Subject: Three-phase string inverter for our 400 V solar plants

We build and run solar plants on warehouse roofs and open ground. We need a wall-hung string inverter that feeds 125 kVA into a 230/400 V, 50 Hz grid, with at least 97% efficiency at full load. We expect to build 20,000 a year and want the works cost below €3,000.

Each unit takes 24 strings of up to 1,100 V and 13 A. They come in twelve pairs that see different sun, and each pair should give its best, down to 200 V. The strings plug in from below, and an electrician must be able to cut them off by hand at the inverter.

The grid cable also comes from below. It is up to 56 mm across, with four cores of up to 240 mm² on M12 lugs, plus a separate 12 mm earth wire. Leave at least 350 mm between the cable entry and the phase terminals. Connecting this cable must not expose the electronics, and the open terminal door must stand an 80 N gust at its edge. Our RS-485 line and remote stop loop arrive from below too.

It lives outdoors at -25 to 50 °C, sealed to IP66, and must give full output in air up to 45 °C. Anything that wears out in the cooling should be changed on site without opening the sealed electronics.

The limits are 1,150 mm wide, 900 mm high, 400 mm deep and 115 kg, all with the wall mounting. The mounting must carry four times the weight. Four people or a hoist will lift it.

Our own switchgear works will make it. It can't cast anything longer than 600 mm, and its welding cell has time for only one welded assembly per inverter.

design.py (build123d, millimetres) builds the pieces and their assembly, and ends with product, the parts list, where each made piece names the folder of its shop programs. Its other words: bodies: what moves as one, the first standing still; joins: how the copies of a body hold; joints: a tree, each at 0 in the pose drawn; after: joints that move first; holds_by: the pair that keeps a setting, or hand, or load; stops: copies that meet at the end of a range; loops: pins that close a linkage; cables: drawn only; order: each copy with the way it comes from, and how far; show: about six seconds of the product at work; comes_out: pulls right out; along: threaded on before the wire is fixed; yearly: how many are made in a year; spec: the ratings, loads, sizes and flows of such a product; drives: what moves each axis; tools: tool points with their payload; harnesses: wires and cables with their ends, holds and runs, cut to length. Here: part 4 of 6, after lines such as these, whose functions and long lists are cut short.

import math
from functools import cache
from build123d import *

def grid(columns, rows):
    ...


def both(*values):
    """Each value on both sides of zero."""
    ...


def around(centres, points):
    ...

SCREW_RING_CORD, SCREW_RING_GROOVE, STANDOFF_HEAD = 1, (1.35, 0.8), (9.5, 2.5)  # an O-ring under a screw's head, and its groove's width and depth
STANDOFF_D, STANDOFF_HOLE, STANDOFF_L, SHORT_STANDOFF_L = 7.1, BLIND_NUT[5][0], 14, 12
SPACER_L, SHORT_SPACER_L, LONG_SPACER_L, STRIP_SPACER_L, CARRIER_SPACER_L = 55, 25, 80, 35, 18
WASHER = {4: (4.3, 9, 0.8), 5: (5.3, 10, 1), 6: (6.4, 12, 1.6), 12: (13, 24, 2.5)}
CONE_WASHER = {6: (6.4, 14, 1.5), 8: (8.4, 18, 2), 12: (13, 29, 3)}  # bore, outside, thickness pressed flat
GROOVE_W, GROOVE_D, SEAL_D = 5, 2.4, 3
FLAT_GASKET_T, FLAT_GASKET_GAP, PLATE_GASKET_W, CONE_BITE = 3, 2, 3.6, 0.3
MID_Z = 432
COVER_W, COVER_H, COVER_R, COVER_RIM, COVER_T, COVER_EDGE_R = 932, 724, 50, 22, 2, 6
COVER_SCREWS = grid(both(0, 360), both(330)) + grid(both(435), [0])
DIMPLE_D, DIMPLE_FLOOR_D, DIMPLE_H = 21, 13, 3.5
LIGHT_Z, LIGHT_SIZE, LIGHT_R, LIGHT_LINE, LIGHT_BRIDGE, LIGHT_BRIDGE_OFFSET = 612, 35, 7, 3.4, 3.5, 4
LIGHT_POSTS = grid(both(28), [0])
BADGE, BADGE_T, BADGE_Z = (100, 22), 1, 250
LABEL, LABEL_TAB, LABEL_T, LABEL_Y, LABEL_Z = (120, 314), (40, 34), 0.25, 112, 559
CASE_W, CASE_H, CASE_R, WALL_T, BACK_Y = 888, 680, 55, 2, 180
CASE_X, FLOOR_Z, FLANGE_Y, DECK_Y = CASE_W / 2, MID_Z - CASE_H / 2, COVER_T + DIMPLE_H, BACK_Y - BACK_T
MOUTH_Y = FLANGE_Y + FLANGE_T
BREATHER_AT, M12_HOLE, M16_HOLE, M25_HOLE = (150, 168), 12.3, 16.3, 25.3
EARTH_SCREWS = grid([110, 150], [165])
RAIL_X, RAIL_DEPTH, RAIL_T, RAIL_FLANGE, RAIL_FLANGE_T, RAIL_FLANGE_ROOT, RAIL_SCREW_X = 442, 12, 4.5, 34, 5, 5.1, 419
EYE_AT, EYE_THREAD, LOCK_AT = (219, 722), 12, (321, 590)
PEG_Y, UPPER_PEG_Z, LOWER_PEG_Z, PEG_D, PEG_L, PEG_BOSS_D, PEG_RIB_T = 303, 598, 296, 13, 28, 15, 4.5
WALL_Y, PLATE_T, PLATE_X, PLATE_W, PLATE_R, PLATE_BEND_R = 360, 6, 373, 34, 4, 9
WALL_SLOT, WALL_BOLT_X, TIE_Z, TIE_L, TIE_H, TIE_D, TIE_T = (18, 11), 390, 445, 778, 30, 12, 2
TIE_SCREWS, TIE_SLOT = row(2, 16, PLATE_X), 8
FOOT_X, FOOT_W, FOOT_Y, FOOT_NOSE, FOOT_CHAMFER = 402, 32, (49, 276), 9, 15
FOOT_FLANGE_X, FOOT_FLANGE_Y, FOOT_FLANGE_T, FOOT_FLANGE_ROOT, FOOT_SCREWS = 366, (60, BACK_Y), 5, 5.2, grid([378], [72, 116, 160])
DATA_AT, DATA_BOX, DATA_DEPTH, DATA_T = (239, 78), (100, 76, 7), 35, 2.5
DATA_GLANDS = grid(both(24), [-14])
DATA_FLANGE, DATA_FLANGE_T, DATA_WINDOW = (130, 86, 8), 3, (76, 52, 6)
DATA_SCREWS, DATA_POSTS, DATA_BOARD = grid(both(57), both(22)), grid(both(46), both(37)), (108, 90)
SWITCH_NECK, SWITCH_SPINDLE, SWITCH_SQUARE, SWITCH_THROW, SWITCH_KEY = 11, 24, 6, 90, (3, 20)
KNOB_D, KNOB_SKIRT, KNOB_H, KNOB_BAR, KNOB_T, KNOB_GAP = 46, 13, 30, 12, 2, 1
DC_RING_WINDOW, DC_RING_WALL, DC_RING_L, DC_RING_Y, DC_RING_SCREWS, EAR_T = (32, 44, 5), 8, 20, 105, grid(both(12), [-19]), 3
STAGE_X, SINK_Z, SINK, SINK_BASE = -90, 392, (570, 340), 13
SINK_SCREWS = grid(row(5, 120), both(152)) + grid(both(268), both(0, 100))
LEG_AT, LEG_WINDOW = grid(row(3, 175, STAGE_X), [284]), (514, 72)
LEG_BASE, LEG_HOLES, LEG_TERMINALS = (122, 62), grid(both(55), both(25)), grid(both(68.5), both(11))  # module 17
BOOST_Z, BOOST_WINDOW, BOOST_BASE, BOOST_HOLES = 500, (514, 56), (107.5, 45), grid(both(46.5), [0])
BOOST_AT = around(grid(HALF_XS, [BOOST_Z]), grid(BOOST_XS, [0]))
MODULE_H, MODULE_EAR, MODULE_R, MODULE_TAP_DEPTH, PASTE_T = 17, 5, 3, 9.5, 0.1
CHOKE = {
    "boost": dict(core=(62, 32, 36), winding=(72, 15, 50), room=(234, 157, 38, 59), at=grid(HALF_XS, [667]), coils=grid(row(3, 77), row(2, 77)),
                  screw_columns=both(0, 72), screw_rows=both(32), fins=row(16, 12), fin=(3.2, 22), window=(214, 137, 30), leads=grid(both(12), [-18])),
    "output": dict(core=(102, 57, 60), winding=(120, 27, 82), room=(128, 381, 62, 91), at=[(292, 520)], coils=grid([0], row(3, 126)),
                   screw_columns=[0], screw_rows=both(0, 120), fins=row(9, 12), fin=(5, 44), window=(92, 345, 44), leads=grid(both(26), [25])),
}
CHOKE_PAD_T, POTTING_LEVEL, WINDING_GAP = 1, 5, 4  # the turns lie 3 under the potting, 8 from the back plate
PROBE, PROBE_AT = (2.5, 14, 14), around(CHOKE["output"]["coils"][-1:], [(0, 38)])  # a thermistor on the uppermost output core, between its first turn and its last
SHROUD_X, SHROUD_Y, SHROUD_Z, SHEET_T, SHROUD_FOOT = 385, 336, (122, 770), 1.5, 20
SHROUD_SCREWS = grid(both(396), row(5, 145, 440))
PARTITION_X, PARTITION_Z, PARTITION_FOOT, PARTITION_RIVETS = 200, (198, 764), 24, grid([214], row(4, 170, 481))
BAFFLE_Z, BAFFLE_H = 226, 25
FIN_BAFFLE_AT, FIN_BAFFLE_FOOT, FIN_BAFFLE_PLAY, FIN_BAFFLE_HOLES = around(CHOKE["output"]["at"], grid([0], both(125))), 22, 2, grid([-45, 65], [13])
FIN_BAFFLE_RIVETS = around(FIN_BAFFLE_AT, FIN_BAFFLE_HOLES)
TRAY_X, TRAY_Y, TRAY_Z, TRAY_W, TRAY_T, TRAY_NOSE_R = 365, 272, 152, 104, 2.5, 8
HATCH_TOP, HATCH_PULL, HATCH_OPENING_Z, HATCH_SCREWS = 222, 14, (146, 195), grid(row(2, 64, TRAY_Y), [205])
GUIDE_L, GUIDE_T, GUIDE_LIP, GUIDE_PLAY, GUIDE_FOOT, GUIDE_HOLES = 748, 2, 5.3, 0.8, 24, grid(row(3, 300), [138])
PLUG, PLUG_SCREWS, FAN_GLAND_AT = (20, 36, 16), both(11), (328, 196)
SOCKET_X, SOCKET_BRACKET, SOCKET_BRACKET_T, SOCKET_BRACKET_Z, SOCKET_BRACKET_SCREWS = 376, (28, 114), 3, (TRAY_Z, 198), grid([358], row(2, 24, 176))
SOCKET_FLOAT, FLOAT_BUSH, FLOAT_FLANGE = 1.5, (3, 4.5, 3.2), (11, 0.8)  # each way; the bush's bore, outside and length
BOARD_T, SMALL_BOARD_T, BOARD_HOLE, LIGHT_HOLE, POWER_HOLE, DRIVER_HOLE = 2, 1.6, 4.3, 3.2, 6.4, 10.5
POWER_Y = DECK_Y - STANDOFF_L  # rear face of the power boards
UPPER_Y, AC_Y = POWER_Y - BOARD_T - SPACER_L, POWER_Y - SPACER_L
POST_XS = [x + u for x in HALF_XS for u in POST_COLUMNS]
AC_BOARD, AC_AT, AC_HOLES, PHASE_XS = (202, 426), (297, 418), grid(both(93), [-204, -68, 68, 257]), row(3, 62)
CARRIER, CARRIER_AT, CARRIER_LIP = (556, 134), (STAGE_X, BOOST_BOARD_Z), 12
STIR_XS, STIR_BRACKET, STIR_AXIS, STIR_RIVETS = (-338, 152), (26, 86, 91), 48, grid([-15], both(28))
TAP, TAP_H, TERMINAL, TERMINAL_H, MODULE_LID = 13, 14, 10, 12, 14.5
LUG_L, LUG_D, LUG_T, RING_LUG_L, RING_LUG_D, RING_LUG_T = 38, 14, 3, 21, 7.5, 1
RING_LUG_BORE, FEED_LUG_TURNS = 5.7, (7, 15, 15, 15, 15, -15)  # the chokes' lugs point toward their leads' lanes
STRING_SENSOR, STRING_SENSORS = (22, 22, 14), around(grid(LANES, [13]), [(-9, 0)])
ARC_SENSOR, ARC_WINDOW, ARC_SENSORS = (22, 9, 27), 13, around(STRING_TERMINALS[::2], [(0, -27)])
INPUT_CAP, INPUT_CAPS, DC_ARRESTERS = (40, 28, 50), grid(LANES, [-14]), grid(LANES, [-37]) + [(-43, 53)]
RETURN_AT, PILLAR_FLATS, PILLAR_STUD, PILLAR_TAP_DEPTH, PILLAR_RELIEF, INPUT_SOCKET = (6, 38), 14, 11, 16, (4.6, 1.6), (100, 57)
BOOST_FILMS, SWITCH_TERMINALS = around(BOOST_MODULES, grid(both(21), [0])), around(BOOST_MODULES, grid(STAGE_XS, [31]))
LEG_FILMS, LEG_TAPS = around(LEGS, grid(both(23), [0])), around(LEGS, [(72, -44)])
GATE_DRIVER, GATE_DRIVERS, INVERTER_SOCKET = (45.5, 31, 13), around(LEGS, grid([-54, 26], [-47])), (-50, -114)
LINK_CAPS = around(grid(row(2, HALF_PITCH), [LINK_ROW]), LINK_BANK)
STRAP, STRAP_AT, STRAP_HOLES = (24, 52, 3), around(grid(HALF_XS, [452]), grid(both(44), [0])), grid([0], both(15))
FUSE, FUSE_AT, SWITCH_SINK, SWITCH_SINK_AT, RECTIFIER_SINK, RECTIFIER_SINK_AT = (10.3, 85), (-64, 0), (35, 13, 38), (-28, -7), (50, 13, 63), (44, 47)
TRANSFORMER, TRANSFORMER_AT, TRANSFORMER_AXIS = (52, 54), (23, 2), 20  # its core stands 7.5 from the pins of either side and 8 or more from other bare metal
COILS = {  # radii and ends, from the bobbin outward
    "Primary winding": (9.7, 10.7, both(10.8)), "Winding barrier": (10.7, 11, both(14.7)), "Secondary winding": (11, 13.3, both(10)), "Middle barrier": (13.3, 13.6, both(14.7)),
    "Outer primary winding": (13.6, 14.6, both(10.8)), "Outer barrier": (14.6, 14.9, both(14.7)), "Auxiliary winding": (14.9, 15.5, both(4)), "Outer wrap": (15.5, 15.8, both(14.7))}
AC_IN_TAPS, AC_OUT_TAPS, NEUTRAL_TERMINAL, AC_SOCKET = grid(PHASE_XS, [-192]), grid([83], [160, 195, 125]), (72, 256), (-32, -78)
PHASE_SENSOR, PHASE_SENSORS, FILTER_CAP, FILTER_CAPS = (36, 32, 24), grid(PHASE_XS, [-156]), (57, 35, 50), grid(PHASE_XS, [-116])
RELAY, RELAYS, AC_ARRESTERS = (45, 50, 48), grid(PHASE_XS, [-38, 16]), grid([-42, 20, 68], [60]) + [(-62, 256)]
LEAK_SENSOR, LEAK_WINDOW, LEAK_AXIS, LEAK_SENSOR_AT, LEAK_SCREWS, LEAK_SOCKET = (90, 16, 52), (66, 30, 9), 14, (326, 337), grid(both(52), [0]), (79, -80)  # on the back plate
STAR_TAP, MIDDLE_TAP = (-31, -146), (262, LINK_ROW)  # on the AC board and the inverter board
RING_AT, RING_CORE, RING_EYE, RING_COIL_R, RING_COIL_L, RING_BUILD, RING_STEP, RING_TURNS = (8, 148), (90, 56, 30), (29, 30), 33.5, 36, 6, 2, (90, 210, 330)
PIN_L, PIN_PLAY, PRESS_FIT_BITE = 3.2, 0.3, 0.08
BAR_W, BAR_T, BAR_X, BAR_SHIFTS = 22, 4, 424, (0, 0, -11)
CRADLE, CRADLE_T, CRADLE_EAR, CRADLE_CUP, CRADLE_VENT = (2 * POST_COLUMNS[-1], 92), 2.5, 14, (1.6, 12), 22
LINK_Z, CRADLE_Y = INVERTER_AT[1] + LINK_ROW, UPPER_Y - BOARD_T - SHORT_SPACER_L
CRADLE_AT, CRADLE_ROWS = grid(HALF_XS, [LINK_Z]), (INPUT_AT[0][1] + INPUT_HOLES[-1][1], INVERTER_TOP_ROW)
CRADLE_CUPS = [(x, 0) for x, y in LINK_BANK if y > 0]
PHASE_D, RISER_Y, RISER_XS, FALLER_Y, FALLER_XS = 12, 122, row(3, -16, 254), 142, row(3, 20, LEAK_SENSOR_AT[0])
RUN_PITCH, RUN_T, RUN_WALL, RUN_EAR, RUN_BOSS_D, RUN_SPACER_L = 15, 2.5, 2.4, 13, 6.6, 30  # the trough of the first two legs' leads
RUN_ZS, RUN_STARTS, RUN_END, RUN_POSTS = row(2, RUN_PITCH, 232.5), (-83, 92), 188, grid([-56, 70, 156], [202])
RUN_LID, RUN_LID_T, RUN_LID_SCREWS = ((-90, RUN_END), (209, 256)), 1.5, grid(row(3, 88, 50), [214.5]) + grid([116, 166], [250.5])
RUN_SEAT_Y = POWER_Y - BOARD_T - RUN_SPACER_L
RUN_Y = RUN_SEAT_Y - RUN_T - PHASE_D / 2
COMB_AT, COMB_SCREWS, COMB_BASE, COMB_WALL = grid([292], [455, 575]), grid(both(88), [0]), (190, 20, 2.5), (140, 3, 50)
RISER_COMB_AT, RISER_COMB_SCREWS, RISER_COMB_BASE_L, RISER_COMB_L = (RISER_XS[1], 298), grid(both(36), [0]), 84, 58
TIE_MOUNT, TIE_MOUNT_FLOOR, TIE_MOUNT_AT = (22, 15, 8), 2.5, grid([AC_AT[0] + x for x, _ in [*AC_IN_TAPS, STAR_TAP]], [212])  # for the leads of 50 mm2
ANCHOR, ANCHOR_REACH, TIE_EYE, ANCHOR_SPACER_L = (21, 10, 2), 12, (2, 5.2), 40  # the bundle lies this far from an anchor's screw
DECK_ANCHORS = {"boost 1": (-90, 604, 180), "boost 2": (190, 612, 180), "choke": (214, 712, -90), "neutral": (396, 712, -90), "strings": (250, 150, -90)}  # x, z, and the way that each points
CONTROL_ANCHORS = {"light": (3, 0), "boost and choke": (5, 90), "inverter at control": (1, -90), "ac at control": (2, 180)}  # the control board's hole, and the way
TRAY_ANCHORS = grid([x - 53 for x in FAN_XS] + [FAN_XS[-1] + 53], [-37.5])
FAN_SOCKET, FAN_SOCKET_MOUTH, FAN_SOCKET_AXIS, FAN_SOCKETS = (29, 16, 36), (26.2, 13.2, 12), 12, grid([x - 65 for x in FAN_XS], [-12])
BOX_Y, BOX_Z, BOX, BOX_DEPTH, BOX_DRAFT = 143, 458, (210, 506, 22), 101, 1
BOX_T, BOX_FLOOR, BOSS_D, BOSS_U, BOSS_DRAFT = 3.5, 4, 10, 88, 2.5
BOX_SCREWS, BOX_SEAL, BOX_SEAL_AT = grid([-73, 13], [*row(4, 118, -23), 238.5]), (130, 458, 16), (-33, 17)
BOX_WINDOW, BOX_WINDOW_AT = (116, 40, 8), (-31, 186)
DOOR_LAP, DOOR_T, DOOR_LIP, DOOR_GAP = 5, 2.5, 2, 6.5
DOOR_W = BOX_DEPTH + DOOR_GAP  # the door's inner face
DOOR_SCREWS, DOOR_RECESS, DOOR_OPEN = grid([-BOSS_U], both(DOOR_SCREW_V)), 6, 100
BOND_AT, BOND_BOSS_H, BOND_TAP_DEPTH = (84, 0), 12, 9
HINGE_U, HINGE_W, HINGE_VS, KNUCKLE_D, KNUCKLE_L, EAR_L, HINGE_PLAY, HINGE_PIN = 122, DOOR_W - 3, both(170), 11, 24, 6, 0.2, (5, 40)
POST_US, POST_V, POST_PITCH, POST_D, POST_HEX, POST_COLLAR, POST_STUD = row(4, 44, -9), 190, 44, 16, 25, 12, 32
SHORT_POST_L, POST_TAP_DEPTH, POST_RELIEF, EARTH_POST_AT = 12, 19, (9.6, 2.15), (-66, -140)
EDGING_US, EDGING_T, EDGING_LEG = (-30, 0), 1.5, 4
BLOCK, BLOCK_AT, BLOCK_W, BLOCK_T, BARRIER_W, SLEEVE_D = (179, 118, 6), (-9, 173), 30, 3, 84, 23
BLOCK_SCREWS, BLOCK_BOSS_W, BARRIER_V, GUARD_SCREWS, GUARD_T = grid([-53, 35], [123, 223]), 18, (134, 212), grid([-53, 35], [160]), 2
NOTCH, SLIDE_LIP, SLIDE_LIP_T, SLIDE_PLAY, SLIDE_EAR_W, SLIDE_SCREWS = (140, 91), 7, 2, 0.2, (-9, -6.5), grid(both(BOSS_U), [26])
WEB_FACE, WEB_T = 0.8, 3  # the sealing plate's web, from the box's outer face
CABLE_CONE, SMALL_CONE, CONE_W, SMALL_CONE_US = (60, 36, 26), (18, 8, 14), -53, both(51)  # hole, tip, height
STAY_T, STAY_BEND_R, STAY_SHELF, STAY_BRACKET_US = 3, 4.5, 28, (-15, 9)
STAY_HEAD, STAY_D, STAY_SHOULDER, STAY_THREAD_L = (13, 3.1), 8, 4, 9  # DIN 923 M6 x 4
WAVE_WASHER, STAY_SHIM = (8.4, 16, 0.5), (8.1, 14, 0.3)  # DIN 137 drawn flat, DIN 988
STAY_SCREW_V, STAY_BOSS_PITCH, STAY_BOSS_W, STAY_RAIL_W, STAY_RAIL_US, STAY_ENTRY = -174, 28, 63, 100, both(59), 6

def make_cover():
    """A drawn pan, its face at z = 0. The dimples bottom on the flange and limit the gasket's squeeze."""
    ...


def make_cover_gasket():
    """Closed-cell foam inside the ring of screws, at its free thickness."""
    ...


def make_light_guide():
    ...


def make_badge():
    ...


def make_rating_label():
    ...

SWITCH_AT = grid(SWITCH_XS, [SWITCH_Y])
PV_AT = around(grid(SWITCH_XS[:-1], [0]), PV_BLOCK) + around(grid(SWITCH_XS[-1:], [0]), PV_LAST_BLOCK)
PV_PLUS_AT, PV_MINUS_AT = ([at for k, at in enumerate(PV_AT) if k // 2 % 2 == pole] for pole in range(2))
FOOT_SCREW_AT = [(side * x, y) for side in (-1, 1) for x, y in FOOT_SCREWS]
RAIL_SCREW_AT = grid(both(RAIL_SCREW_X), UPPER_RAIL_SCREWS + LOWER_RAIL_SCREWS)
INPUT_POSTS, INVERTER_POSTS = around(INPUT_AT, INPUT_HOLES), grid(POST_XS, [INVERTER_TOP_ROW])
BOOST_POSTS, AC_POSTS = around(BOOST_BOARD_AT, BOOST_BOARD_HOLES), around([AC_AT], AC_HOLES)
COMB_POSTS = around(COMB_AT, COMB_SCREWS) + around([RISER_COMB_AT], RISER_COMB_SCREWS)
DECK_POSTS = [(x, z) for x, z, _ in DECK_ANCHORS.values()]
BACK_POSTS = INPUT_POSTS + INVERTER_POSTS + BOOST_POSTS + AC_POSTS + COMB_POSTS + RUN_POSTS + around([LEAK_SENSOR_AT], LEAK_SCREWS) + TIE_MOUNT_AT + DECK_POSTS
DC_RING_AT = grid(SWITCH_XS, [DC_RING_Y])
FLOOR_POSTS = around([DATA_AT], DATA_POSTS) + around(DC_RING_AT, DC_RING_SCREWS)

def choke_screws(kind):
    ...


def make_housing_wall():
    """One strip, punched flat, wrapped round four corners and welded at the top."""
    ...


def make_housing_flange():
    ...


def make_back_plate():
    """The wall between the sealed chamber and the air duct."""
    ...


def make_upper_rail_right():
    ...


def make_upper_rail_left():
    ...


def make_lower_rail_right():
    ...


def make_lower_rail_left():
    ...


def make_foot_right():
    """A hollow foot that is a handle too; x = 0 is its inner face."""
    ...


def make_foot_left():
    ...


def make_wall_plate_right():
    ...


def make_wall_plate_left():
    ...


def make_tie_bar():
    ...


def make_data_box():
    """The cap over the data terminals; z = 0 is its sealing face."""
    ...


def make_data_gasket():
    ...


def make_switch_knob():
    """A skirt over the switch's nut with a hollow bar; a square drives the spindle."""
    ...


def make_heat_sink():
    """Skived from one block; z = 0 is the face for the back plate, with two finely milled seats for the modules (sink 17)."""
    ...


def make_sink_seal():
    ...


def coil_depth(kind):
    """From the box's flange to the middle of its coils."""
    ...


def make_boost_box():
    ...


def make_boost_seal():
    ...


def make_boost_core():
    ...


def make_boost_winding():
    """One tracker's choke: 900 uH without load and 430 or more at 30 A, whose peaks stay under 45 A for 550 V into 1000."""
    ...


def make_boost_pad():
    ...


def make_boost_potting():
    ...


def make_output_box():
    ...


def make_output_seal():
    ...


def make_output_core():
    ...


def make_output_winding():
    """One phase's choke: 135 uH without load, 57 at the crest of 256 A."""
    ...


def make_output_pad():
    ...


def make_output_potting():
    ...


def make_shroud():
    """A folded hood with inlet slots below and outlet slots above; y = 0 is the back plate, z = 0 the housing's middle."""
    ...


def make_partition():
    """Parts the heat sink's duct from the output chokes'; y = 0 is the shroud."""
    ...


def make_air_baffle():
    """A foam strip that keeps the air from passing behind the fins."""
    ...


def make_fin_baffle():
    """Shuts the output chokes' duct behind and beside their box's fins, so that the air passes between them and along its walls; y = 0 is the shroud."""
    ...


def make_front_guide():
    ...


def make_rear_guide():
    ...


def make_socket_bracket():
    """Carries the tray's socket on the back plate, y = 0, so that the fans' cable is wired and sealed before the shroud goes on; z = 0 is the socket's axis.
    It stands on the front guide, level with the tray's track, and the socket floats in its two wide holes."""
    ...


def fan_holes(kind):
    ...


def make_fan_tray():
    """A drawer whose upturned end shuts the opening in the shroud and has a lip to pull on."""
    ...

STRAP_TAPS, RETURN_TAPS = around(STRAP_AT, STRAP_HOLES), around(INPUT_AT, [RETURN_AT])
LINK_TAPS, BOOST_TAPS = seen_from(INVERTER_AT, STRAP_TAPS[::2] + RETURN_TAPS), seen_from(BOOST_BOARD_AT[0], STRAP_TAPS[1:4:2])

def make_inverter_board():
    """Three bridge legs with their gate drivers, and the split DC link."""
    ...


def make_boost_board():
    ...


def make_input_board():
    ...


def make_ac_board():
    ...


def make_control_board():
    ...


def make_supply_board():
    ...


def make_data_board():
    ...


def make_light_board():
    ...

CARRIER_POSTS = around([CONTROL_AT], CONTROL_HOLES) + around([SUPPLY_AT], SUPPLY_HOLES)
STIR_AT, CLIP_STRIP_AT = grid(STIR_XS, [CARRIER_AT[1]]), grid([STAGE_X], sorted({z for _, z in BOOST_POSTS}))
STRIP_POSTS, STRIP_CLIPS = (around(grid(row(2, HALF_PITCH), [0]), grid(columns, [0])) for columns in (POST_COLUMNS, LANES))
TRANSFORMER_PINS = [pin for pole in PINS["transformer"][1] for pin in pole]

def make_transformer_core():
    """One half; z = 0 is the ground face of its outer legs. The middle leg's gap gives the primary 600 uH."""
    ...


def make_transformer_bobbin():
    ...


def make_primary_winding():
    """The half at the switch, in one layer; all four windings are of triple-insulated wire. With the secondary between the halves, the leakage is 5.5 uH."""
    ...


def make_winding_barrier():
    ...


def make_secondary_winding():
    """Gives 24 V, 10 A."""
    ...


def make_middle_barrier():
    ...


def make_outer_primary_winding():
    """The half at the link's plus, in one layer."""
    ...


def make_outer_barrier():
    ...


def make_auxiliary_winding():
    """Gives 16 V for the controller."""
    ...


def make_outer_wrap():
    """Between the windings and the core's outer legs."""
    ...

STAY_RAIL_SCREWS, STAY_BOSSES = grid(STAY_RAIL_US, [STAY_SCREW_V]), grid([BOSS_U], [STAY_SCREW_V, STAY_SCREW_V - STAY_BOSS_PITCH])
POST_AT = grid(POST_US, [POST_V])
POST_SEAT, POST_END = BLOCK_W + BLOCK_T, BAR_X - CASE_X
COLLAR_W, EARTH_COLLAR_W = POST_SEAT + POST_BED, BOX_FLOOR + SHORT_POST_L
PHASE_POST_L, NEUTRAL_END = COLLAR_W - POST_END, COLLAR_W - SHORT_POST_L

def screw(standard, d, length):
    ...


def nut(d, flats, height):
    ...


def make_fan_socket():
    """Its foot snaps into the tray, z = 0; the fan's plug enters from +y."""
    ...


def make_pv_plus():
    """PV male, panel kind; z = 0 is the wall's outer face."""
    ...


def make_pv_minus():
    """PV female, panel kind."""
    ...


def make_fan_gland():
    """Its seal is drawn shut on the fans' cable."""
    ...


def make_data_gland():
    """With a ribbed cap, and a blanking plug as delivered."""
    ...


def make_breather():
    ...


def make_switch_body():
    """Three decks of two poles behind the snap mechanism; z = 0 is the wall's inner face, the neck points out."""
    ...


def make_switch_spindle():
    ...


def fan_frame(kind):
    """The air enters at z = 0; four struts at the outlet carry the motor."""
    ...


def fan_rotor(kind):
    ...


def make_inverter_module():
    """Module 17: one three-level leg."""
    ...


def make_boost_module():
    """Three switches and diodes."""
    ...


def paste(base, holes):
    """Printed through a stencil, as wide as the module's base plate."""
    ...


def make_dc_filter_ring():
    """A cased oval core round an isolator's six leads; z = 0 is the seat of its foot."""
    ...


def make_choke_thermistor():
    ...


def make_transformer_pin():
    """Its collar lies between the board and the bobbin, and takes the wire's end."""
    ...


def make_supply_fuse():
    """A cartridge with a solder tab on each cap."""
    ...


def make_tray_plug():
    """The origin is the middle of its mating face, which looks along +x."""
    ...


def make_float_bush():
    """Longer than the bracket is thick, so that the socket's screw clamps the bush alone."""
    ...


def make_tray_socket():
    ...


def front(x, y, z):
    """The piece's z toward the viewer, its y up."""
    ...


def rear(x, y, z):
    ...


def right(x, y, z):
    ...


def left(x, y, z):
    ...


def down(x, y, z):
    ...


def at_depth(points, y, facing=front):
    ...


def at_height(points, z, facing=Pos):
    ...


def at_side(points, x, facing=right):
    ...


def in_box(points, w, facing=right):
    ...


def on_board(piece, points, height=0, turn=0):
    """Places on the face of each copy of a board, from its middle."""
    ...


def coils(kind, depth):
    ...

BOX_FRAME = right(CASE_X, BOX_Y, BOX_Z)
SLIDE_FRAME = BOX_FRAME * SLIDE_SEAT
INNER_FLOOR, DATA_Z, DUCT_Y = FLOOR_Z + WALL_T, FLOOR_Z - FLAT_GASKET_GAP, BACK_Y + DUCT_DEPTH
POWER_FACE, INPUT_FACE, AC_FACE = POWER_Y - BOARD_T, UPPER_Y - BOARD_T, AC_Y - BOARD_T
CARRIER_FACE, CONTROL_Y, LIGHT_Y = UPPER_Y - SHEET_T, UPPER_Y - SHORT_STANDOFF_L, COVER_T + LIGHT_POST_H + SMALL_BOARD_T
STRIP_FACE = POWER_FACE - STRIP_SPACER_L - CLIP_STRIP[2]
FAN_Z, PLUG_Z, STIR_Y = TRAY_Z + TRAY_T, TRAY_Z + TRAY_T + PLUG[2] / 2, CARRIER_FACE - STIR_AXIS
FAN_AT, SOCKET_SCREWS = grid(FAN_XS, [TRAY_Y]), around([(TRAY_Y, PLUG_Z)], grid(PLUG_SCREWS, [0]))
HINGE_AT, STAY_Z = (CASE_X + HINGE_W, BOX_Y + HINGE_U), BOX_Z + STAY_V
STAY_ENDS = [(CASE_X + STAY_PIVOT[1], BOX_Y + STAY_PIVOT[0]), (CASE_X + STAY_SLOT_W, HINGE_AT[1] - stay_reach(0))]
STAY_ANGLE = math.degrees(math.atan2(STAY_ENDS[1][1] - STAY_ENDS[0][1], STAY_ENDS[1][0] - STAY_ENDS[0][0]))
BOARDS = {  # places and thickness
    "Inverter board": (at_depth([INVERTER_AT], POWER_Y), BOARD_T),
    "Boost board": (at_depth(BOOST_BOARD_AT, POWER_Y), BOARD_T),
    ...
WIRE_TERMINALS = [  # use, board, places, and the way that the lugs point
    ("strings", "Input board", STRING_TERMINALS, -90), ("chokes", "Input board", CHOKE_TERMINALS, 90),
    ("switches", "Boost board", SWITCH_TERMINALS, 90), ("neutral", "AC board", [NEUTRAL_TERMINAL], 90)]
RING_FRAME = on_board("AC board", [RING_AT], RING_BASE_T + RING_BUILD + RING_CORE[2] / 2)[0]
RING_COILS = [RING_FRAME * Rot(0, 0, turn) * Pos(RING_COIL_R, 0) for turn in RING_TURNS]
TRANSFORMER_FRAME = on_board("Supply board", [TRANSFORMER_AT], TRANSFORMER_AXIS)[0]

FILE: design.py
BONDS = {"box": in_box([BOND_AT], BOX_FLOOR + BOND_BOSS_H)[0] * Rot(0, 0, -90), "door": in_box([BOND_AT], DOOR_W - BOND_BOSS_H, left)[0] * Rot(0, 0, -90)}
CRADLE_FEET, CRADLE_FACE, CONTROL_FACE = grid(POST_XS, CRADLE_ROWS[:1]), CRADLE_Y - CRADLE_T, CONTROL_Y - SMALL_BOARD_T
ANCHOR_POSTS, PILLAR_FOOT_Y = [CARRIER_POSTS[hole] for hole, _ in CONTROL_ANCHORS.values()], POWER_Y - SHORT_SPACER_L - ANCHOR[2]
ANCHORS = {  # by what carries them, and by their cables
    "deck": {name: front(x, POWER_Y - SHORT_SPACER_L, z) * Rot(0, 0, turn) for name, (x, z, turn) in DECK_ANCHORS.items()},
    "pillar": {"pillar": at_depth(DECK_POSTS, PILLAR_FOOT_Y - LONG_SPACER_L)[1] * Rot(0, 0, 180)},
    "control": {name: at_depth(CARRIER_POSTS, CONTROL_FACE - ANCHOR_SPACER_L)[hole] * Rot(0, 0, turn) for name, (hole, turn) in CONTROL_ANCHORS.items()},
    "ac": {"lower drop": at_depth(AC_POSTS, AC_FACE - ANCHOR_SPACER_L)[0] * Rot(0, 0, 180), "ac": at_depth(AC_POSTS, AC_FACE - ANCHOR_SPACER_L)[2] * Rot(0, 0, -90)},
    "cradles": {"inverter": at_depth(CRADLE_FEET, CRADLE_FACE)[3] * Rot(0, 0, 180), "upper drop": at_depth(CRADLE_FEET, CRADLE_FACE)[-1]},
    "tray": {f"tray {k}": Location((x, TRAY_Y + y, TRAY_Z + SHORT_STANDOFF_L), -90) for k, (x, y) in enumerate(TRAY_ANCHORS, 1)},
}
ANCHOR_SEATS = {use: list(seats.values()) for use, seats in ANCHORS.items()}
STUD_SEATS = in_box(POST_AT, COLLAR_W + POST_COLLAR) + in_box([EARTH_POST_AT], EARTH_COLLAR_W + POST_COLLAR)
RING_LUGS = {use: on_board(piece, points, TERMINAL_H, turn) for use, piece, points, turn in WIRE_TERMINALS} | {use: [at] for use, at in BONDS.items()}
RING_LUGS["chokes"] = [at * Rot(0, 0, turn) for at, turn in zip(RING_LUGS["chokes"], 2 * FEED_LUG_TURNS)]
TAP_JOINTS = {
    "straps": at_depth(STRAP_TAPS, POWER_FACE - TAP_H - STRAP[2]),
    "legs": on_board("Inverter board", [*LEG_TAPS, MIDDLE_TAP], TAP_H + LUG_T),
    "return": on_board("Input board", [RETURN_AT]),
    "ac": on_board("AC board", [*AC_IN_TAPS, STAR_TAP], TAP_H + LUG_T) + on_board("AC board", AC_OUT_TAPS, TAP_H + BAR_T),
}
POST_JOINTS = {
    "bars": in_box(POST_AT[:3], POST_END - BAR_T, left),
    "neutral": in_box(POST_AT[3:], NEUTRAL_END - RING_LUG_T, left),
    "earth": in_box([EARTH_POST_AT], -WALL_T, left),
}

PLACES = {  # each piece's copies; a piece with several uses has them by use
    "Housing wall": [Pos(0, 0, MID_Z)],
    "Housing flange": [front(0, MOUTH_Y, MID_Z)],
    "Back plate": [front(0, BACK_Y, MID_Z)],
    "Cover": [front(0, 0, MID_Z)],
    "Cover gasket": [front(0, COVER_T, MID_Z)],
    "Light guide": [front(0, COVER_T, LIGHT_Z)],
    "Badge": [front(0, 0, BADGE_Z)],
    "Rating label": [left(-CASE_X, LABEL_Y, LABEL_Z)],
    "Upper rail left": [Pos(-RAIL_X, BACK_Y, UPPER_PEG_Z)],
    "Upper rail right": [Pos(RAIL_X, BACK_Y, UPPER_PEG_Z)],
    "Lower rail left": [Pos(-RAIL_X, BACK_Y, LOWER_PEG_Z)],
    "Lower rail right": [Pos(RAIL_X, BACK_Y, LOWER_PEG_Z)],
    "Foot left": [Pos(-FOOT_X, 0, 0)],
    "Foot right": [Pos(FOOT_X, 0, 0)],
    "Wall plate left": [Pos(0, WALL_Y, TIE_Z)],
    "Wall plate right": [Pos(0, WALL_Y, TIE_Z)],
    "Tie bar": [Pos(0, WALL_Y - PLATE_T, TIE_Z)],
    "Breather": at_side([BREATHER_AT], -CASE_X, left),
    "Data box": at_height([DATA_AT], DATA_Z),
    "Data gasket": at_height([DATA_AT], FLOOR_Z),
    "Data gland": at_height(around([DATA_AT], DATA_GLANDS), DATA_Z - DATA_DEPTH, down),
    "Data gland nut": at_height(around([DATA_AT], DATA_GLANDS), DATA_Z - DATA_DEPTH + DATA_T),
    "PV plus": at_height(PV_PLUS_AT, FLOOR_Z, down),
    "PV minus": at_height(PV_MINUS_AT, FLOOR_Z, down),
    "Switch body": at_height(SWITCH_AT, INNER_FLOOR, down),
    "Switch spindle": at_height(SWITCH_AT, INNER_FLOOR, down),
    "Switch knob": at_height(SWITCH_AT, FLOOR_Z - KNOB_GAP, down),
    "Knob screw": at_height(SWITCH_AT, INNER_FLOOR - SWITCH_SPINDLE - KNOB_T, down),
    "DC filter ring": at_height(DC_RING_AT, INNER_FLOOR + STANDOFF_L),

    "Heat sink": [front(STAGE_X, BACK_Y, SINK_Z)],
    "Sink seal": [front(STAGE_X, BACK_Y + GROOVE_D, SINK_Z)],
    "Boost box": at_depth(CHOKE["boost"]["at"], BACK_Y),
    "Boost seal": at_depth(CHOKE["boost"]["at"], BACK_Y + GROOVE_D),
    "Boost pad": coils("boost", CHOKE["boost"]["room"][3]),
    "Boost core": coils("boost", coil_depth("boost")),
    "Boost winding": coils("boost", coil_depth("boost")),
    "Boost potting": at_depth(CHOKE["boost"]["at"], BACK_Y),
    "Output box": at_depth(CHOKE["output"]["at"], BACK_Y),
    "Output seal": at_depth(CHOKE["output"]["at"], BACK_Y + GROOVE_D),
    "Output pad": coils("output", CHOKE["output"]["room"][3]),
    "Output core": coils("output", coil_depth("output")),
    "Output winding": coils("output", coil_depth("output")),
    "Output potting": at_depth(CHOKE["output"]["at"], BACK_Y),
    "Choke thermistor": at_depth(around(CHOKE["output"]["at"], PROBE_AT), BACK_Y + POTTING_LEVEL, rear),

    "Shroud": [Pos(0, BACK_Y, MID_Z)],
    "Partition": [Pos(PARTITION_X, DUCT_Y, PARTITION_Z[0])],
    "Air baffle": [Pos(STAGE_X, DUCT_Y, BAFFLE_Z)],
    "Fin baffle": [Pos(x, DUCT_Y, z) for x, z in FIN_BAFFLE_AT],
    "Front guide": [Pos(0, BACK_Y, TRAY_Z)],
    "Rear guide": [Location((0, DUCT_Y, TRAY_Z), (0, 0, 180))],
    "Fan tray": [Pos(0, TRAY_Y, TRAY_Z)],
    "Duct fan frame": at_height(FAN_AT, FAN_Z),
    "Duct fan rotor": at_height(FAN_AT, FAN_Z),
    "Fan socket": at_height(around([(0, TRAY_Y)], FAN_SOCKETS), FAN_Z),
    "Tray plug": [Pos(TRAY_X, TRAY_Y, PLUG_Z)],
    "Tray socket": [Pos(TRAY_X, TRAY_Y, PLUG_Z)],
    "Socket bracket": [Pos(SOCKET_X, BACK_Y, PLUG_Z)],
    "Float bush": at_side(SOCKET_SCREWS, SOCKET_X),
    "Fan gland": at_depth([FAN_GLAND_AT], BACK_Y, rear),

    "Inverter thermal paste": at_depth(LEG_AT, BACK_Y),
    "Boost thermal paste": at_depth(BOOST_AT, BACK_Y),
    "Inverter module": at_depth(LEG_AT, BACK_Y),
    "Boost module": at_depth(BOOST_AT, BACK_Y),
    **{piece: seats for piece, (seats, _) in BOARDS.items()},
    **{piece: [TRANSFORMER_FRAME] for piece in ("Transformer bobbin", *COILS)},
    "Transformer core": [TRANSFORMER_FRAME * facing(0, 0, 0) for facing in (right, left)],
    "Transformer pin": on_board("Supply board", around([TRANSFORMER_AT], TRANSFORMER_PINS), -PIN_L),
    "Supply fuse": on_board("Supply board", [FUSE_AT], turn=90),
    "Rectifier sink": on_board("Supply board", [RECTIFIER_SINK_AT]),
    "Switch sink": on_board("Supply board", [SWITCH_SINK_AT], turn=180),
    "Link capacitor": on_board("Inverter board", LINK_CAPS, turn=90),
    "Capacitor cradle": at_depth(CRADLE_AT, CRADLE_Y),
    "Cradle pad": at_depth(around(CRADLE_AT, CRADLE_CUPS), CRADLE_Y, rear),
    "Film capacitor": {"inverter": on_board("Inverter board", LEG_FILMS), "boost": on_board("Boost board", BOOST_FILMS)},
    "Gate driver": on_board("Inverter board", GATE_DRIVERS),
    "String sensor": on_board("Input board", STRING_SENSORS),
    "Arc sensor": on_board("Input board", ARC_SENSORS),
    "Input capacitor": on_board("Input board", INPUT_CAPS),
    "DC arrester": on_board("Input board", DC_ARRESTERS),
    "AC arrester": on_board("AC board", AC_ARRESTERS),
    "Phase sensor": on_board("AC board", PHASE_SENSORS),
    "Leakage sensor": at_depth([LEAK_SENSOR_AT], POWER_Y),
    "Filter capacitor": on_board("AC board", FILTER_CAPS),
    "Grid relay": on_board("AC board", RELAYS),
    "Filter base": on_board("AC board", [RING_AT]),
    "Filter screw": at_depth(around([AC_AT], [RING_AT]), AC_Y, rear),
    "Filter core": [RING_FRAME],
    "Filter winding": RING_COILS[:2],
    "Filter winding L3": RING_COILS[2:],
    "Power tap": {"inverter": on_board("Inverter board", [*LINK_TAPS, *LEG_TAPS, MIDDLE_TAP]), "boost": on_board("Boost board", BOOST_TAPS),
                  "ac": on_board("AC board", [*AC_IN_TAPS, STAR_TAP, *AC_OUT_TAPS])},
    "Link strap": at_depth(STRAP_AT, POWER_FACE - TAP_H),
    "Return pillar": at_depth(RETURN_TAPS, POWER_FACE - TAP_H),
    "Cable lug": {"legs": on_board("Inverter board", [*LEG_TAPS, MIDDLE_TAP], TAP_H), "ac": on_board("AC board", [*AC_IN_TAPS, STAR_TAP], TAP_H, -90)},
    "Wire terminal": {use: on_board(piece, points) for use, piece, points, _ in WIRE_TERMINALS},
    "Ring lug": RING_LUGS,
    "Terminal screw": {use: [at * Pos(0, 0, RING_LUG_T) for at in seats] for use, seats in RING_LUGS.items()},
    "Neutral lug": [at * Rot(0, 0, -90) for at in in_box(POST_AT[3:], NEUTRAL_END, left)],
    "Lead comb": at_depth(COMB_AT, POWER_Y),
    "Riser comb": at_depth([RISER_COMB_AT], POWER_Y),
    "Lead trough": [front(0, RUN_SEAT_Y, RUN_ZS[0])],

    "Trough lid": [front(0, RUN_Y - PHASE_D / 2, RUN_ZS[0])],
    "Clip strip": at_depth(CLIP_STRIP_AT, POWER_FACE - STRIP_SPACER_L),
    "Lead clip": [at * Rot(0, 0, 90) for at in at_depth(around(CLIP_STRIP_AT, STRIP_CLIPS), STRIP_FACE)],
    "Tie anchor": ANCHOR_SEATS,
    "Tie mount": [at * Rot(0, 0, 90) for at in at_depth(TIE_MOUNT_AT, POWER_Y)],
    **{f"AC bar L{k + 1}": [Pos(BAR_X, BOX_Y + u, BOX_Z + POST_V)] for k, u in enumerate(POST_US[:3])},
    "Carrier": at_depth([CARRIER_AT], UPPER_Y),
    "Fan bracket": at_depth(STIR_AT, CARRIER_FACE),
    "Stirring fan frame": at_depth(STIR_AT, STIR_Y, right),
    "Stirring fan rotor": at_depth(STIR_AT, STIR_Y, right),

    "AC box": [BOX_FRAME],
    "AC box seal": in_box([BOX_SEAL_AT], GROOVE_D, left),
    "AC door": in_box([(0, 0)], DOOR_W),
    "Door gasket": in_box([(0, 0)], DOOR_W - DOOR_LIP),
    "Hinge pin": [Pos(*HINGE_AT, BOX_Z + v - HINGE_PIN[1] / 2) for v in HINGE_VS],
    "Stay": [Location((*STAY_ENDS[0], STAY_Z + STAY_SHOULDER), (0, 0, STAY_ANGLE))],
    "Stay bracket": in_box(STAY_BOSSES[:1], STAY_BOSS_W),
    "Stay rail": in_box([(0, STAY_SCREW_V)], STAY_RAIL_W),
    "Stay screw": at_height(STAY_ENDS, STAY_Z, down),
    "Stay wave washer": at_height(STAY_ENDS, STAY_Z + STAY_T),
    "Stay shim": at_height(STAY_ENDS, STAY_Z + STAY_SHOULDER - STAY_SHIM[2]),  # sets the wave washer's squeeze
    "Stay lock nut": at_height(STAY_ENDS, STAY_Z + STAY_SHOULDER + STAY_T),
    "Sealing plate": [SLIDE_FRAME],
    "Cable cone": [SLIDE_FRAME * rear(0, WEB_FACE, CONE_W)],
    "Plate gasket": [SLIDE_FRAME * front(0, (BOX_T + FLAT_GASKET_T) / 2, 0)],
    "Small cone": [SLIDE_FRAME * front(u, WEB_FACE - WEB_T, CONE_W) for u in SMALL_CONE_US],
    "Terminal block": [BOX_FRAME],
    "Terminal gasket": in_box([BLOCK_AT], BOX_FLOOR),
    "Terminal guard": in_box([BLOCK_AT], BARRIER_W),
    "Window edging": [*in_box([(0, BOX_WINDOW_AT[1] - BOX_WINDOW[1] / 2)], 0), in_box([(sum(EDGING_US), BOX_WINDOW_AT[1] + BOX_WINDOW[1] / 2)], 0)[0] * Rot(0, 0, 180)],
    "Phase post": in_box(POST_AT[:3], COLLAR_W),
    "Short post": {"neutral": in_box(POST_AT[3:], COLLAR_W), "earth": in_box([EARTH_POST_AT], EARTH_COLLAR_W)},
    "Stud washer": STUD_SEATS,
    "Stud spring washer": [at * Pos(0, 0, WASHER[12][2]) for at in STUD_SEATS],
    "Stud nut": [at * Pos(0, 0, WASHER[12][2] + CONE_WASHER[12][2]) for at in STUD_SEATS],

    "Blind nut M6": {"flange": at_depth(around([(0, MID_Z)], COVER_SCREWS), MOUTH_Y, rear), "floor": at_height(FOOT_SCREW_AT, INNER_FLOOR),
                     "side": in_box(BOX_SCREWS, -WALL_T, left) + at_side(EARTH_SCREWS, CASE_X - WALL_T, left), "back": at_depth(RAIL_SCREW_AT, DECK_Y)},
    "Blind nut M5": {"floor": at_height(around([DATA_AT], DATA_SCREWS), INNER_FLOOR), "back": at_depth(SHROUD_SCREWS + GUIDE_HOLES + SOCKET_BRACKET_SCREWS, DECK_Y)},
    "Clinch nut": at_side(HATCH_SCREWS, SHEET_T - SHROUD_X),
    "Blind standoff": {"floor": at_height(FLOOR_POSTS, INNER_FLOOR), "back": at_depth(BACK_POSTS, DECK_Y)},
    "Short standoff": {"carrier": at_depth(CARRIER_POSTS, UPPER_Y), "tray": at_height(around([(0, TRAY_Y)], TRAY_ANCHORS), TRAY_Z)},
    "Spacer": at_depth(INPUT_POSTS, POWER_FACE) + at_depth(AC_POSTS, POWER_Y),
    "Strip spacer": at_depth(BOOST_POSTS, POWER_FACE),
    "Carrier spacer": at_depth(BOOST_POSTS, STRIP_FACE),
    "Short spacer": {"cradles": at_depth(CRADLE_FEET, INPUT_FACE), "deck": at_depth(DECK_POSTS, POWER_Y)},
    "Anchor spacer": {"ac": at_depth(AC_POSTS[0:3:2], AC_FACE), "control": at_depth(ANCHOR_POSTS, CONTROL_FACE)},
    "Long spacer": {"cradles": at_depth(INVERTER_POSTS, POWER_FACE), "pillar": at_depth(DECK_POSTS[1:2], PILLAR_FOOT_Y)},
    "Trough spacer": at_depth(RUN_POSTS, POWER_FACE),
    # Screws bear on bare seats, and so earth the cover, heat sink, boxes and shroud; those in metal without a spring washer have a locking patch
    "Cover screw": at_depth(around([(0, MID_Z)], COVER_SCREWS), DIMPLE_H),
    "Frame screw": {"feet": at_height(FOOT_SCREW_AT, FLOOR_Z - FOOT_FLANGE_T, down), "rails": at_depth(RAIL_SCREW_AT, BACK_Y + RAIL_FLANGE_T, rear),
                    "box": in_box(BOX_SCREWS, BOX_FLOOR)},
    "Earth washer": at_side(EARTH_SCREWS, CASE_X),
    "Earth screw": at_side(EARTH_SCREWS, CASE_X + WASHER[6][2]),
    "Screw M5x10": {
        "sink": at_depth(around([(STAGE_X, SINK_Z)], SINK_SCREWS), DECK_Y),
        "chokes": at_depth([p for kind, choke in CHOKE.items() for p in around(choke["at"], choke_screws(kind))], DECK_Y),
        "guide": at_depth(GUIDE_HOLES, BACK_Y + GUIDE_T, rear),
        "socket": at_depth(SOCKET_BRACKET_SCREWS, BACK_Y + SOCKET_BRACKET_T, rear),
        "shroud": at_depth(SHROUD_SCREWS, BACK_Y + SHEET_T, rear),
        "block": in_box(BLOCK_SCREWS, BLOCK_BOSS_W + BLOCK_T),
        "stay": in_box(STAY_BOSSES, STAY_BOSS_W + STAY_T)},
    "Screw M5x12": {
        "modules": at_depth(around(LEG_AT, LEG_HOLES) + around(BOOST_AT, BOOST_HOLES), BACK_Y - MODULE_EAR),
        "data": at_height(around([DATA_AT], DATA_SCREWS), DATA_Z - DATA_FLANGE_T, down)},
    "Tie screw": at_depth(grid(both(*TIE_SCREWS), [TIE_Z]), WALL_Y - PLATE_T - TIE_T - WASHER[5][2]),
    "Tie washer": at_depth(grid(both(*TIE_SCREWS), [TIE_Z]), WALL_Y - PLATE_T - TIE_T),
    "Lock screw": {"left": at_side([LOCK_AT], -RAIL_X, left), "right": at_side([LOCK_AT], RAIL_X)},
    "Door screw ring": in_box(DOOR_SCREWS, DOOR_W + DOOR_T - DOOR_RECESS - SCREW_RING_GROOVE[1] / 2),
    "Door screw": in_box(DOOR_SCREWS, DOOR_W + DOOR_T - DOOR_RECESS),
    "Plate screw": [SLIDE_FRAME * Pos(u, v, SLIDE_EAR_W[1]) for u, v in SLIDE_SCREWS],
    "Tray screw": at_side(HATCH_SCREWS, -SHROUD_X - TRAY_T, left),
    "Module washer": at_depth(around(LEG_AT, LEG_TERMINALS), POWER_FACE),
    "Module terminal screw": at_depth(around(LEG_AT, LEG_TERMINALS), POWER_FACE - CONE_WASHER[6][2]),
    "Tap washer": TAP_JOINTS,
    "Tap screw": {use: [at * Pos(0, 0, CONE_WASHER[6][2]) for at in seats] for use, seats in TAP_JOINTS.items()},
    "Post washer": POST_JOINTS,
    "Post screw": {use: [at * Pos(0, 0, CONE_WASHER[8][2]) for at in seats] for use, seats in POST_JOINTS.items()},
    "Screw M4x8": {
        "data": at_height(around([DATA_AT], DATA_POSTS), INNER_FLOOR + STANDOFF_L + SMALL_BOARD_T),
        "combs": at_depth(COMB_POSTS, POWER_Y - COMB_BASE[2]),
        "trough": at_depth(RUN_POSTS, RUN_SEAT_Y - RUN_T),
        "rings": at_height(around(DC_RING_AT, DC_RING_SCREWS), INNER_FLOOR + STANDOFF_L + EAR_T),
        "sensor": at_depth(around([LEAK_SENSOR_AT], LEAK_SCREWS), POWER_Y - EAR_T),
        "ac": at_depth([AC_POSTS[1], *AC_POSTS[3:]], AC_FACE),
        "input": at_depth([at for at in INPUT_POSTS if at not in CRADLE_FEET], INPUT_FACE),
        "cradles": at_depth([*CRADLE_FEET[:3], CRADLE_FEET[4]], CRADLE_FACE) + at_depth(INVERTER_POSTS, POWER_FACE - LONG_SPACER_L - CRADLE_T),
        "mounts": at_depth(TIE_MOUNT_AT, POWER_Y - TIE_MOUNT_FLOOR),
        **{f"{use} anchors": [at * Pos(0, 0, ANCHOR[2]) for at in ANCHOR_SEATS[use]] for use in ("pillar", "control", "ac", "tray")},
        "deck anchors": [at * Pos(0, 0, ANCHOR[2]) for name, at in ANCHORS["deck"].items() if name != "boost 2"],
        "carrier": at_depth(BOOST_POSTS, CARRIER_FACE),
        "control": at_depth([at for at in CARRIER_POSTS if at not in ANCHOR_POSTS], CONTROL_FACE),
        "door": in_box(STAY_RAIL_SCREWS, STAY_RAIL_W - STAY_T - WASHER[4][2], left)},
    "Screw M4x12": [at * Pos(0, 0, ANCHOR[2]) for at in ANCHOR_SEATS["cradles"]],
    "Rail washer": in_box(STAY_RAIL_SCREWS, STAY_RAIL_W - STAY_T, left),
    "Fan screw": {
        "tray": at_height(around(FAN_AT, fan_holes("duct")), TRAY_Z, down),
        **{f"stirring {k}": at_side(around([(STIR_Y, z)], fan_holes("stirring")), x - SHEET_T, left) for k, (x, z) in enumerate(STIR_AT, 1)}},
    "Small screw": {
        "guard": in_box(GUARD_SCREWS, BARRIER_W + GUARD_T),
        "trough": at_depth(RUN_LID_SCREWS, RUN_Y - PHASE_D / 2 - RUN_LID_T),
        "plug": at_height(around([(TRAY_X - PLUG[0] / 2, TRAY_Y)], grid([0], PLUG_SCREWS)), TRAY_Z, down),
        "socket": at_side(SOCKET_SCREWS, SOCKET_X + FLOAT_BUSH[2] + FLOAT_FLANGE[1])},
    "Light screw": at_depth(around([(0, LIGHT_Z)], LIGHT_POSTS), LIGHT_Y, rear),
    "Rivet": {"shroud": at_depth(PARTITION_RIVETS + FIN_BAFFLE_RIVETS, SHROUD_Y, rear), "carrier": at_depth(around(STIR_AT, STIR_RIVETS), UPPER_Y, rear)},
    "Guide rivet": at_depth(GUIDE_HOLES, SHROUD_Y, rear),
    "Panel nut M12": {"strings": at_height(PV_AT, INNER_FLOOR), "breather": at_side([BREATHER_AT], WALL_T - CASE_X)},
    "Panel nut M16": {"switches": at_height(SWITCH_AT, FLOOR_Z, down), "gland": at_depth([FAN_GLAND_AT], DECK_Y)},
}


def uses(piece):
    """Each copy's use and place."""
    places = PLACES[piece]
    return [(use, at) for use, group in (places.items() if isinstance(places, dict) else [("", places)]) for at in group]


def fitted(piece, shape):
    return [at * shape for _, at in uses(piece)]


if __name__ == "__main__":
    assembly = Compound(children=[
        *fitted("Housing wall", make_housing_wall()),  # Housing wall
        *fitted("Housing flange", make_housing_flange()),  # Housing flange
        *fitted("Back plate", make_back_plate()),  # Back plate
        *fitted("Cover", make_cover()),  # Cover
        *fitted("Cover gasket", make_cover_gasket()),  # Cover gasket
        *fitted("Light guide", make_light_guide()),  # Light guide
        *fitted("Light board", make_light_board()),  # Light board
        *fitted("Badge", make_badge()),  # Badge
        *fitted("Rating label", make_rating_label()),  # Rating label
        *fitted("Upper rail left", make_upper_rail_left()),  # Upper rail left
        *fitted("Upper rail right", make_upper_rail_right()),  # Upper rail right
        *fitted("Lower rail left", make_lower_rail_left()),  # Lower rail left
        *fitted("Lower rail right", make_lower_rail_right()),  # Lower rail right
        *fitted("Foot left", make_foot_left()),  # Foot left
        *fitted("Foot right", make_foot_right()),  # Foot right
        *fitted("Wall plate left", make_wall_plate_left()),  # Wall plate left
        *fitted("Wall plate right", make_wall_plate_right()),  # Wall plate right
        *fitted("Tie bar", make_tie_bar()),  # Tie bar
        *fitted("Breather", make_breather()),  # Breather
        *fitted("Data box", make_data_box()),  # Data box
        *fitted("Data gasket", make_data_gasket()),  # Data gasket
        *fitted("Data gland", make_data_gland()),  # Data gland
        *fitted("Data gland nut", nut(25, 30, 6)),  # Data gland nut
        *fitted("Data board", make_data_board()),  # Data board
        *fitted("PV plus", make_pv_plus()),  # PV plus
        *fitted("PV minus", make_pv_minus()),  # PV minus
        *fitted("Switch body", make_switch_body()),  # Switch body
        *fitted("Switch spindle", make_switch_spindle()),  # Switch spindle
        *fitted("Switch knob", make_switch_knob()),  # Switch knob
        *fitted("Knob screw", screw("ISO7045", 3, 8)),  # Knob screw
        *fitted("DC filter ring", make_dc_filter_ring()),  # DC filter ring
        *fitted("Heat sink", make_heat_sink()),  # Heat sink
        *fitted("Sink seal", make_sink_seal()),  # Sink seal
        *fitted("Boost box", make_boost_box()),  # Boost box
        *fitted("Boost seal", make_boost_seal()),  # Boost seal
        *fitted("Boost pad", make_boost_pad()),  # Boost pad
        *fitted("Boost core", make_boost_core()),  # Boost core
        *fitted("Boost winding", make_boost_winding()),  # Boost winding
        *fitted("Boost potting", make_boost_potting()),  # Boost potting
        *fitted("Output box", make_output_box()),  # Output box
        *fitted("Output seal", make_output_seal()),  # Output seal
        *fitted("Output pad", make_output_pad()),  # Output pad
        *fitted("Output core", make_output_core()),  # Output core
        *fitted("Output winding", make_output_winding()),  # Output winding
        *fitted("Output potting", make_output_potting()),  # Output potting
        *fitted("Choke thermistor", make_choke_thermistor()),  # Choke thermistor
        *fitted("Shroud", make_shroud()),  # Shroud
        *fitted("Partition", make_partition()),  # Partition
        *fitted("Air baffle", make_air_baffle()),  # Air baffle
        *fitted("Fin baffle", make_fin_baffle()),  # Fin baffle
        *fitted("Front guide", make_front_guide()),  # Front guide
        *fitted("Rear guide", make_rear_guide()),  # Rear guide
        *fitted("Fan tray", make_fan_tray()),  # Fan tray
        *fitted("Duct fan frame", fan_frame("duct")),  # Duct fan frame
        *fitted("Duct fan rotor", fan_rotor("duct")),  # Duct fan rotor
        *fitted("Fan socket", make_fan_socket()),  # Fan socket
        *fitted("Tray plug", make_tray_plug()),  # Tray plug
        *fitted("Tray socket", make_tray_socket()),  # Tray socket
        *fitted("Socket bracket", make_socket_bracket()),  # Socket bracket
        *fitted("Float bush", make_float_bush()),  # Float bush
        *fitted("Fan gland", make_fan_gland()),  # Fan gland
        *fitted("Inverter thermal paste", paste(LEG_BASE, LEG_HOLES)),  # Inverter thermal paste
        *fitted("Boost thermal paste", paste(BOOST_BASE, BOOST_HOLES)),  # Boost thermal paste
        *fitted("Inverter module", make_inverter_module()),  # Inverter module
        *fitted("Boost module", make_boost_module()),  # Boost module
        *fitted("Inverter board", make_inverter_board()),  # Inverter board
        *fitted("Boost board", make_boost_board()),  # Boost board
        *fitted("Input board", make_input_board()),  # Input board
        *fitted("AC board", make_ac_board()),  # AC board
        *fitted("Control board", make_control_board()),  # Control board
        *fitted("Supply board", make_supply_board()),  # Supply board
        *fitted("Transformer bobbin", make_transformer_bobbin()),  # Transformer bobbin
        *fitted("Transformer pin", make_transformer_pin()),  # Transformer pin
        *fitted("Primary winding", make_primary_winding()),  # Primary winding
        *fitted("Winding barrier", make_winding_barrier()),  # Winding barrier
        *fitted("Auxiliary winding", make_auxiliary_winding()),  # Auxiliary winding
        *fitted("Secondary winding", make_secondary_winding()),  # Secondary winding
        *fitted("Middle barrier", make_middle_barrier()),  # Middle barrier
        *fitted("Outer primary winding", make_outer_primary_winding()),  # Outer primary winding
        *fitted("Outer barrier", make_outer_barrier()),  # Outer barrier
        *fitted("Outer wrap", make_outer_wrap()),  # Outer wrap
        *fitted("Transformer core", make_transformer_core()),  # Transformer core
        *fitted("Supply fuse", make_supply_fuse()),  # Supply fuse
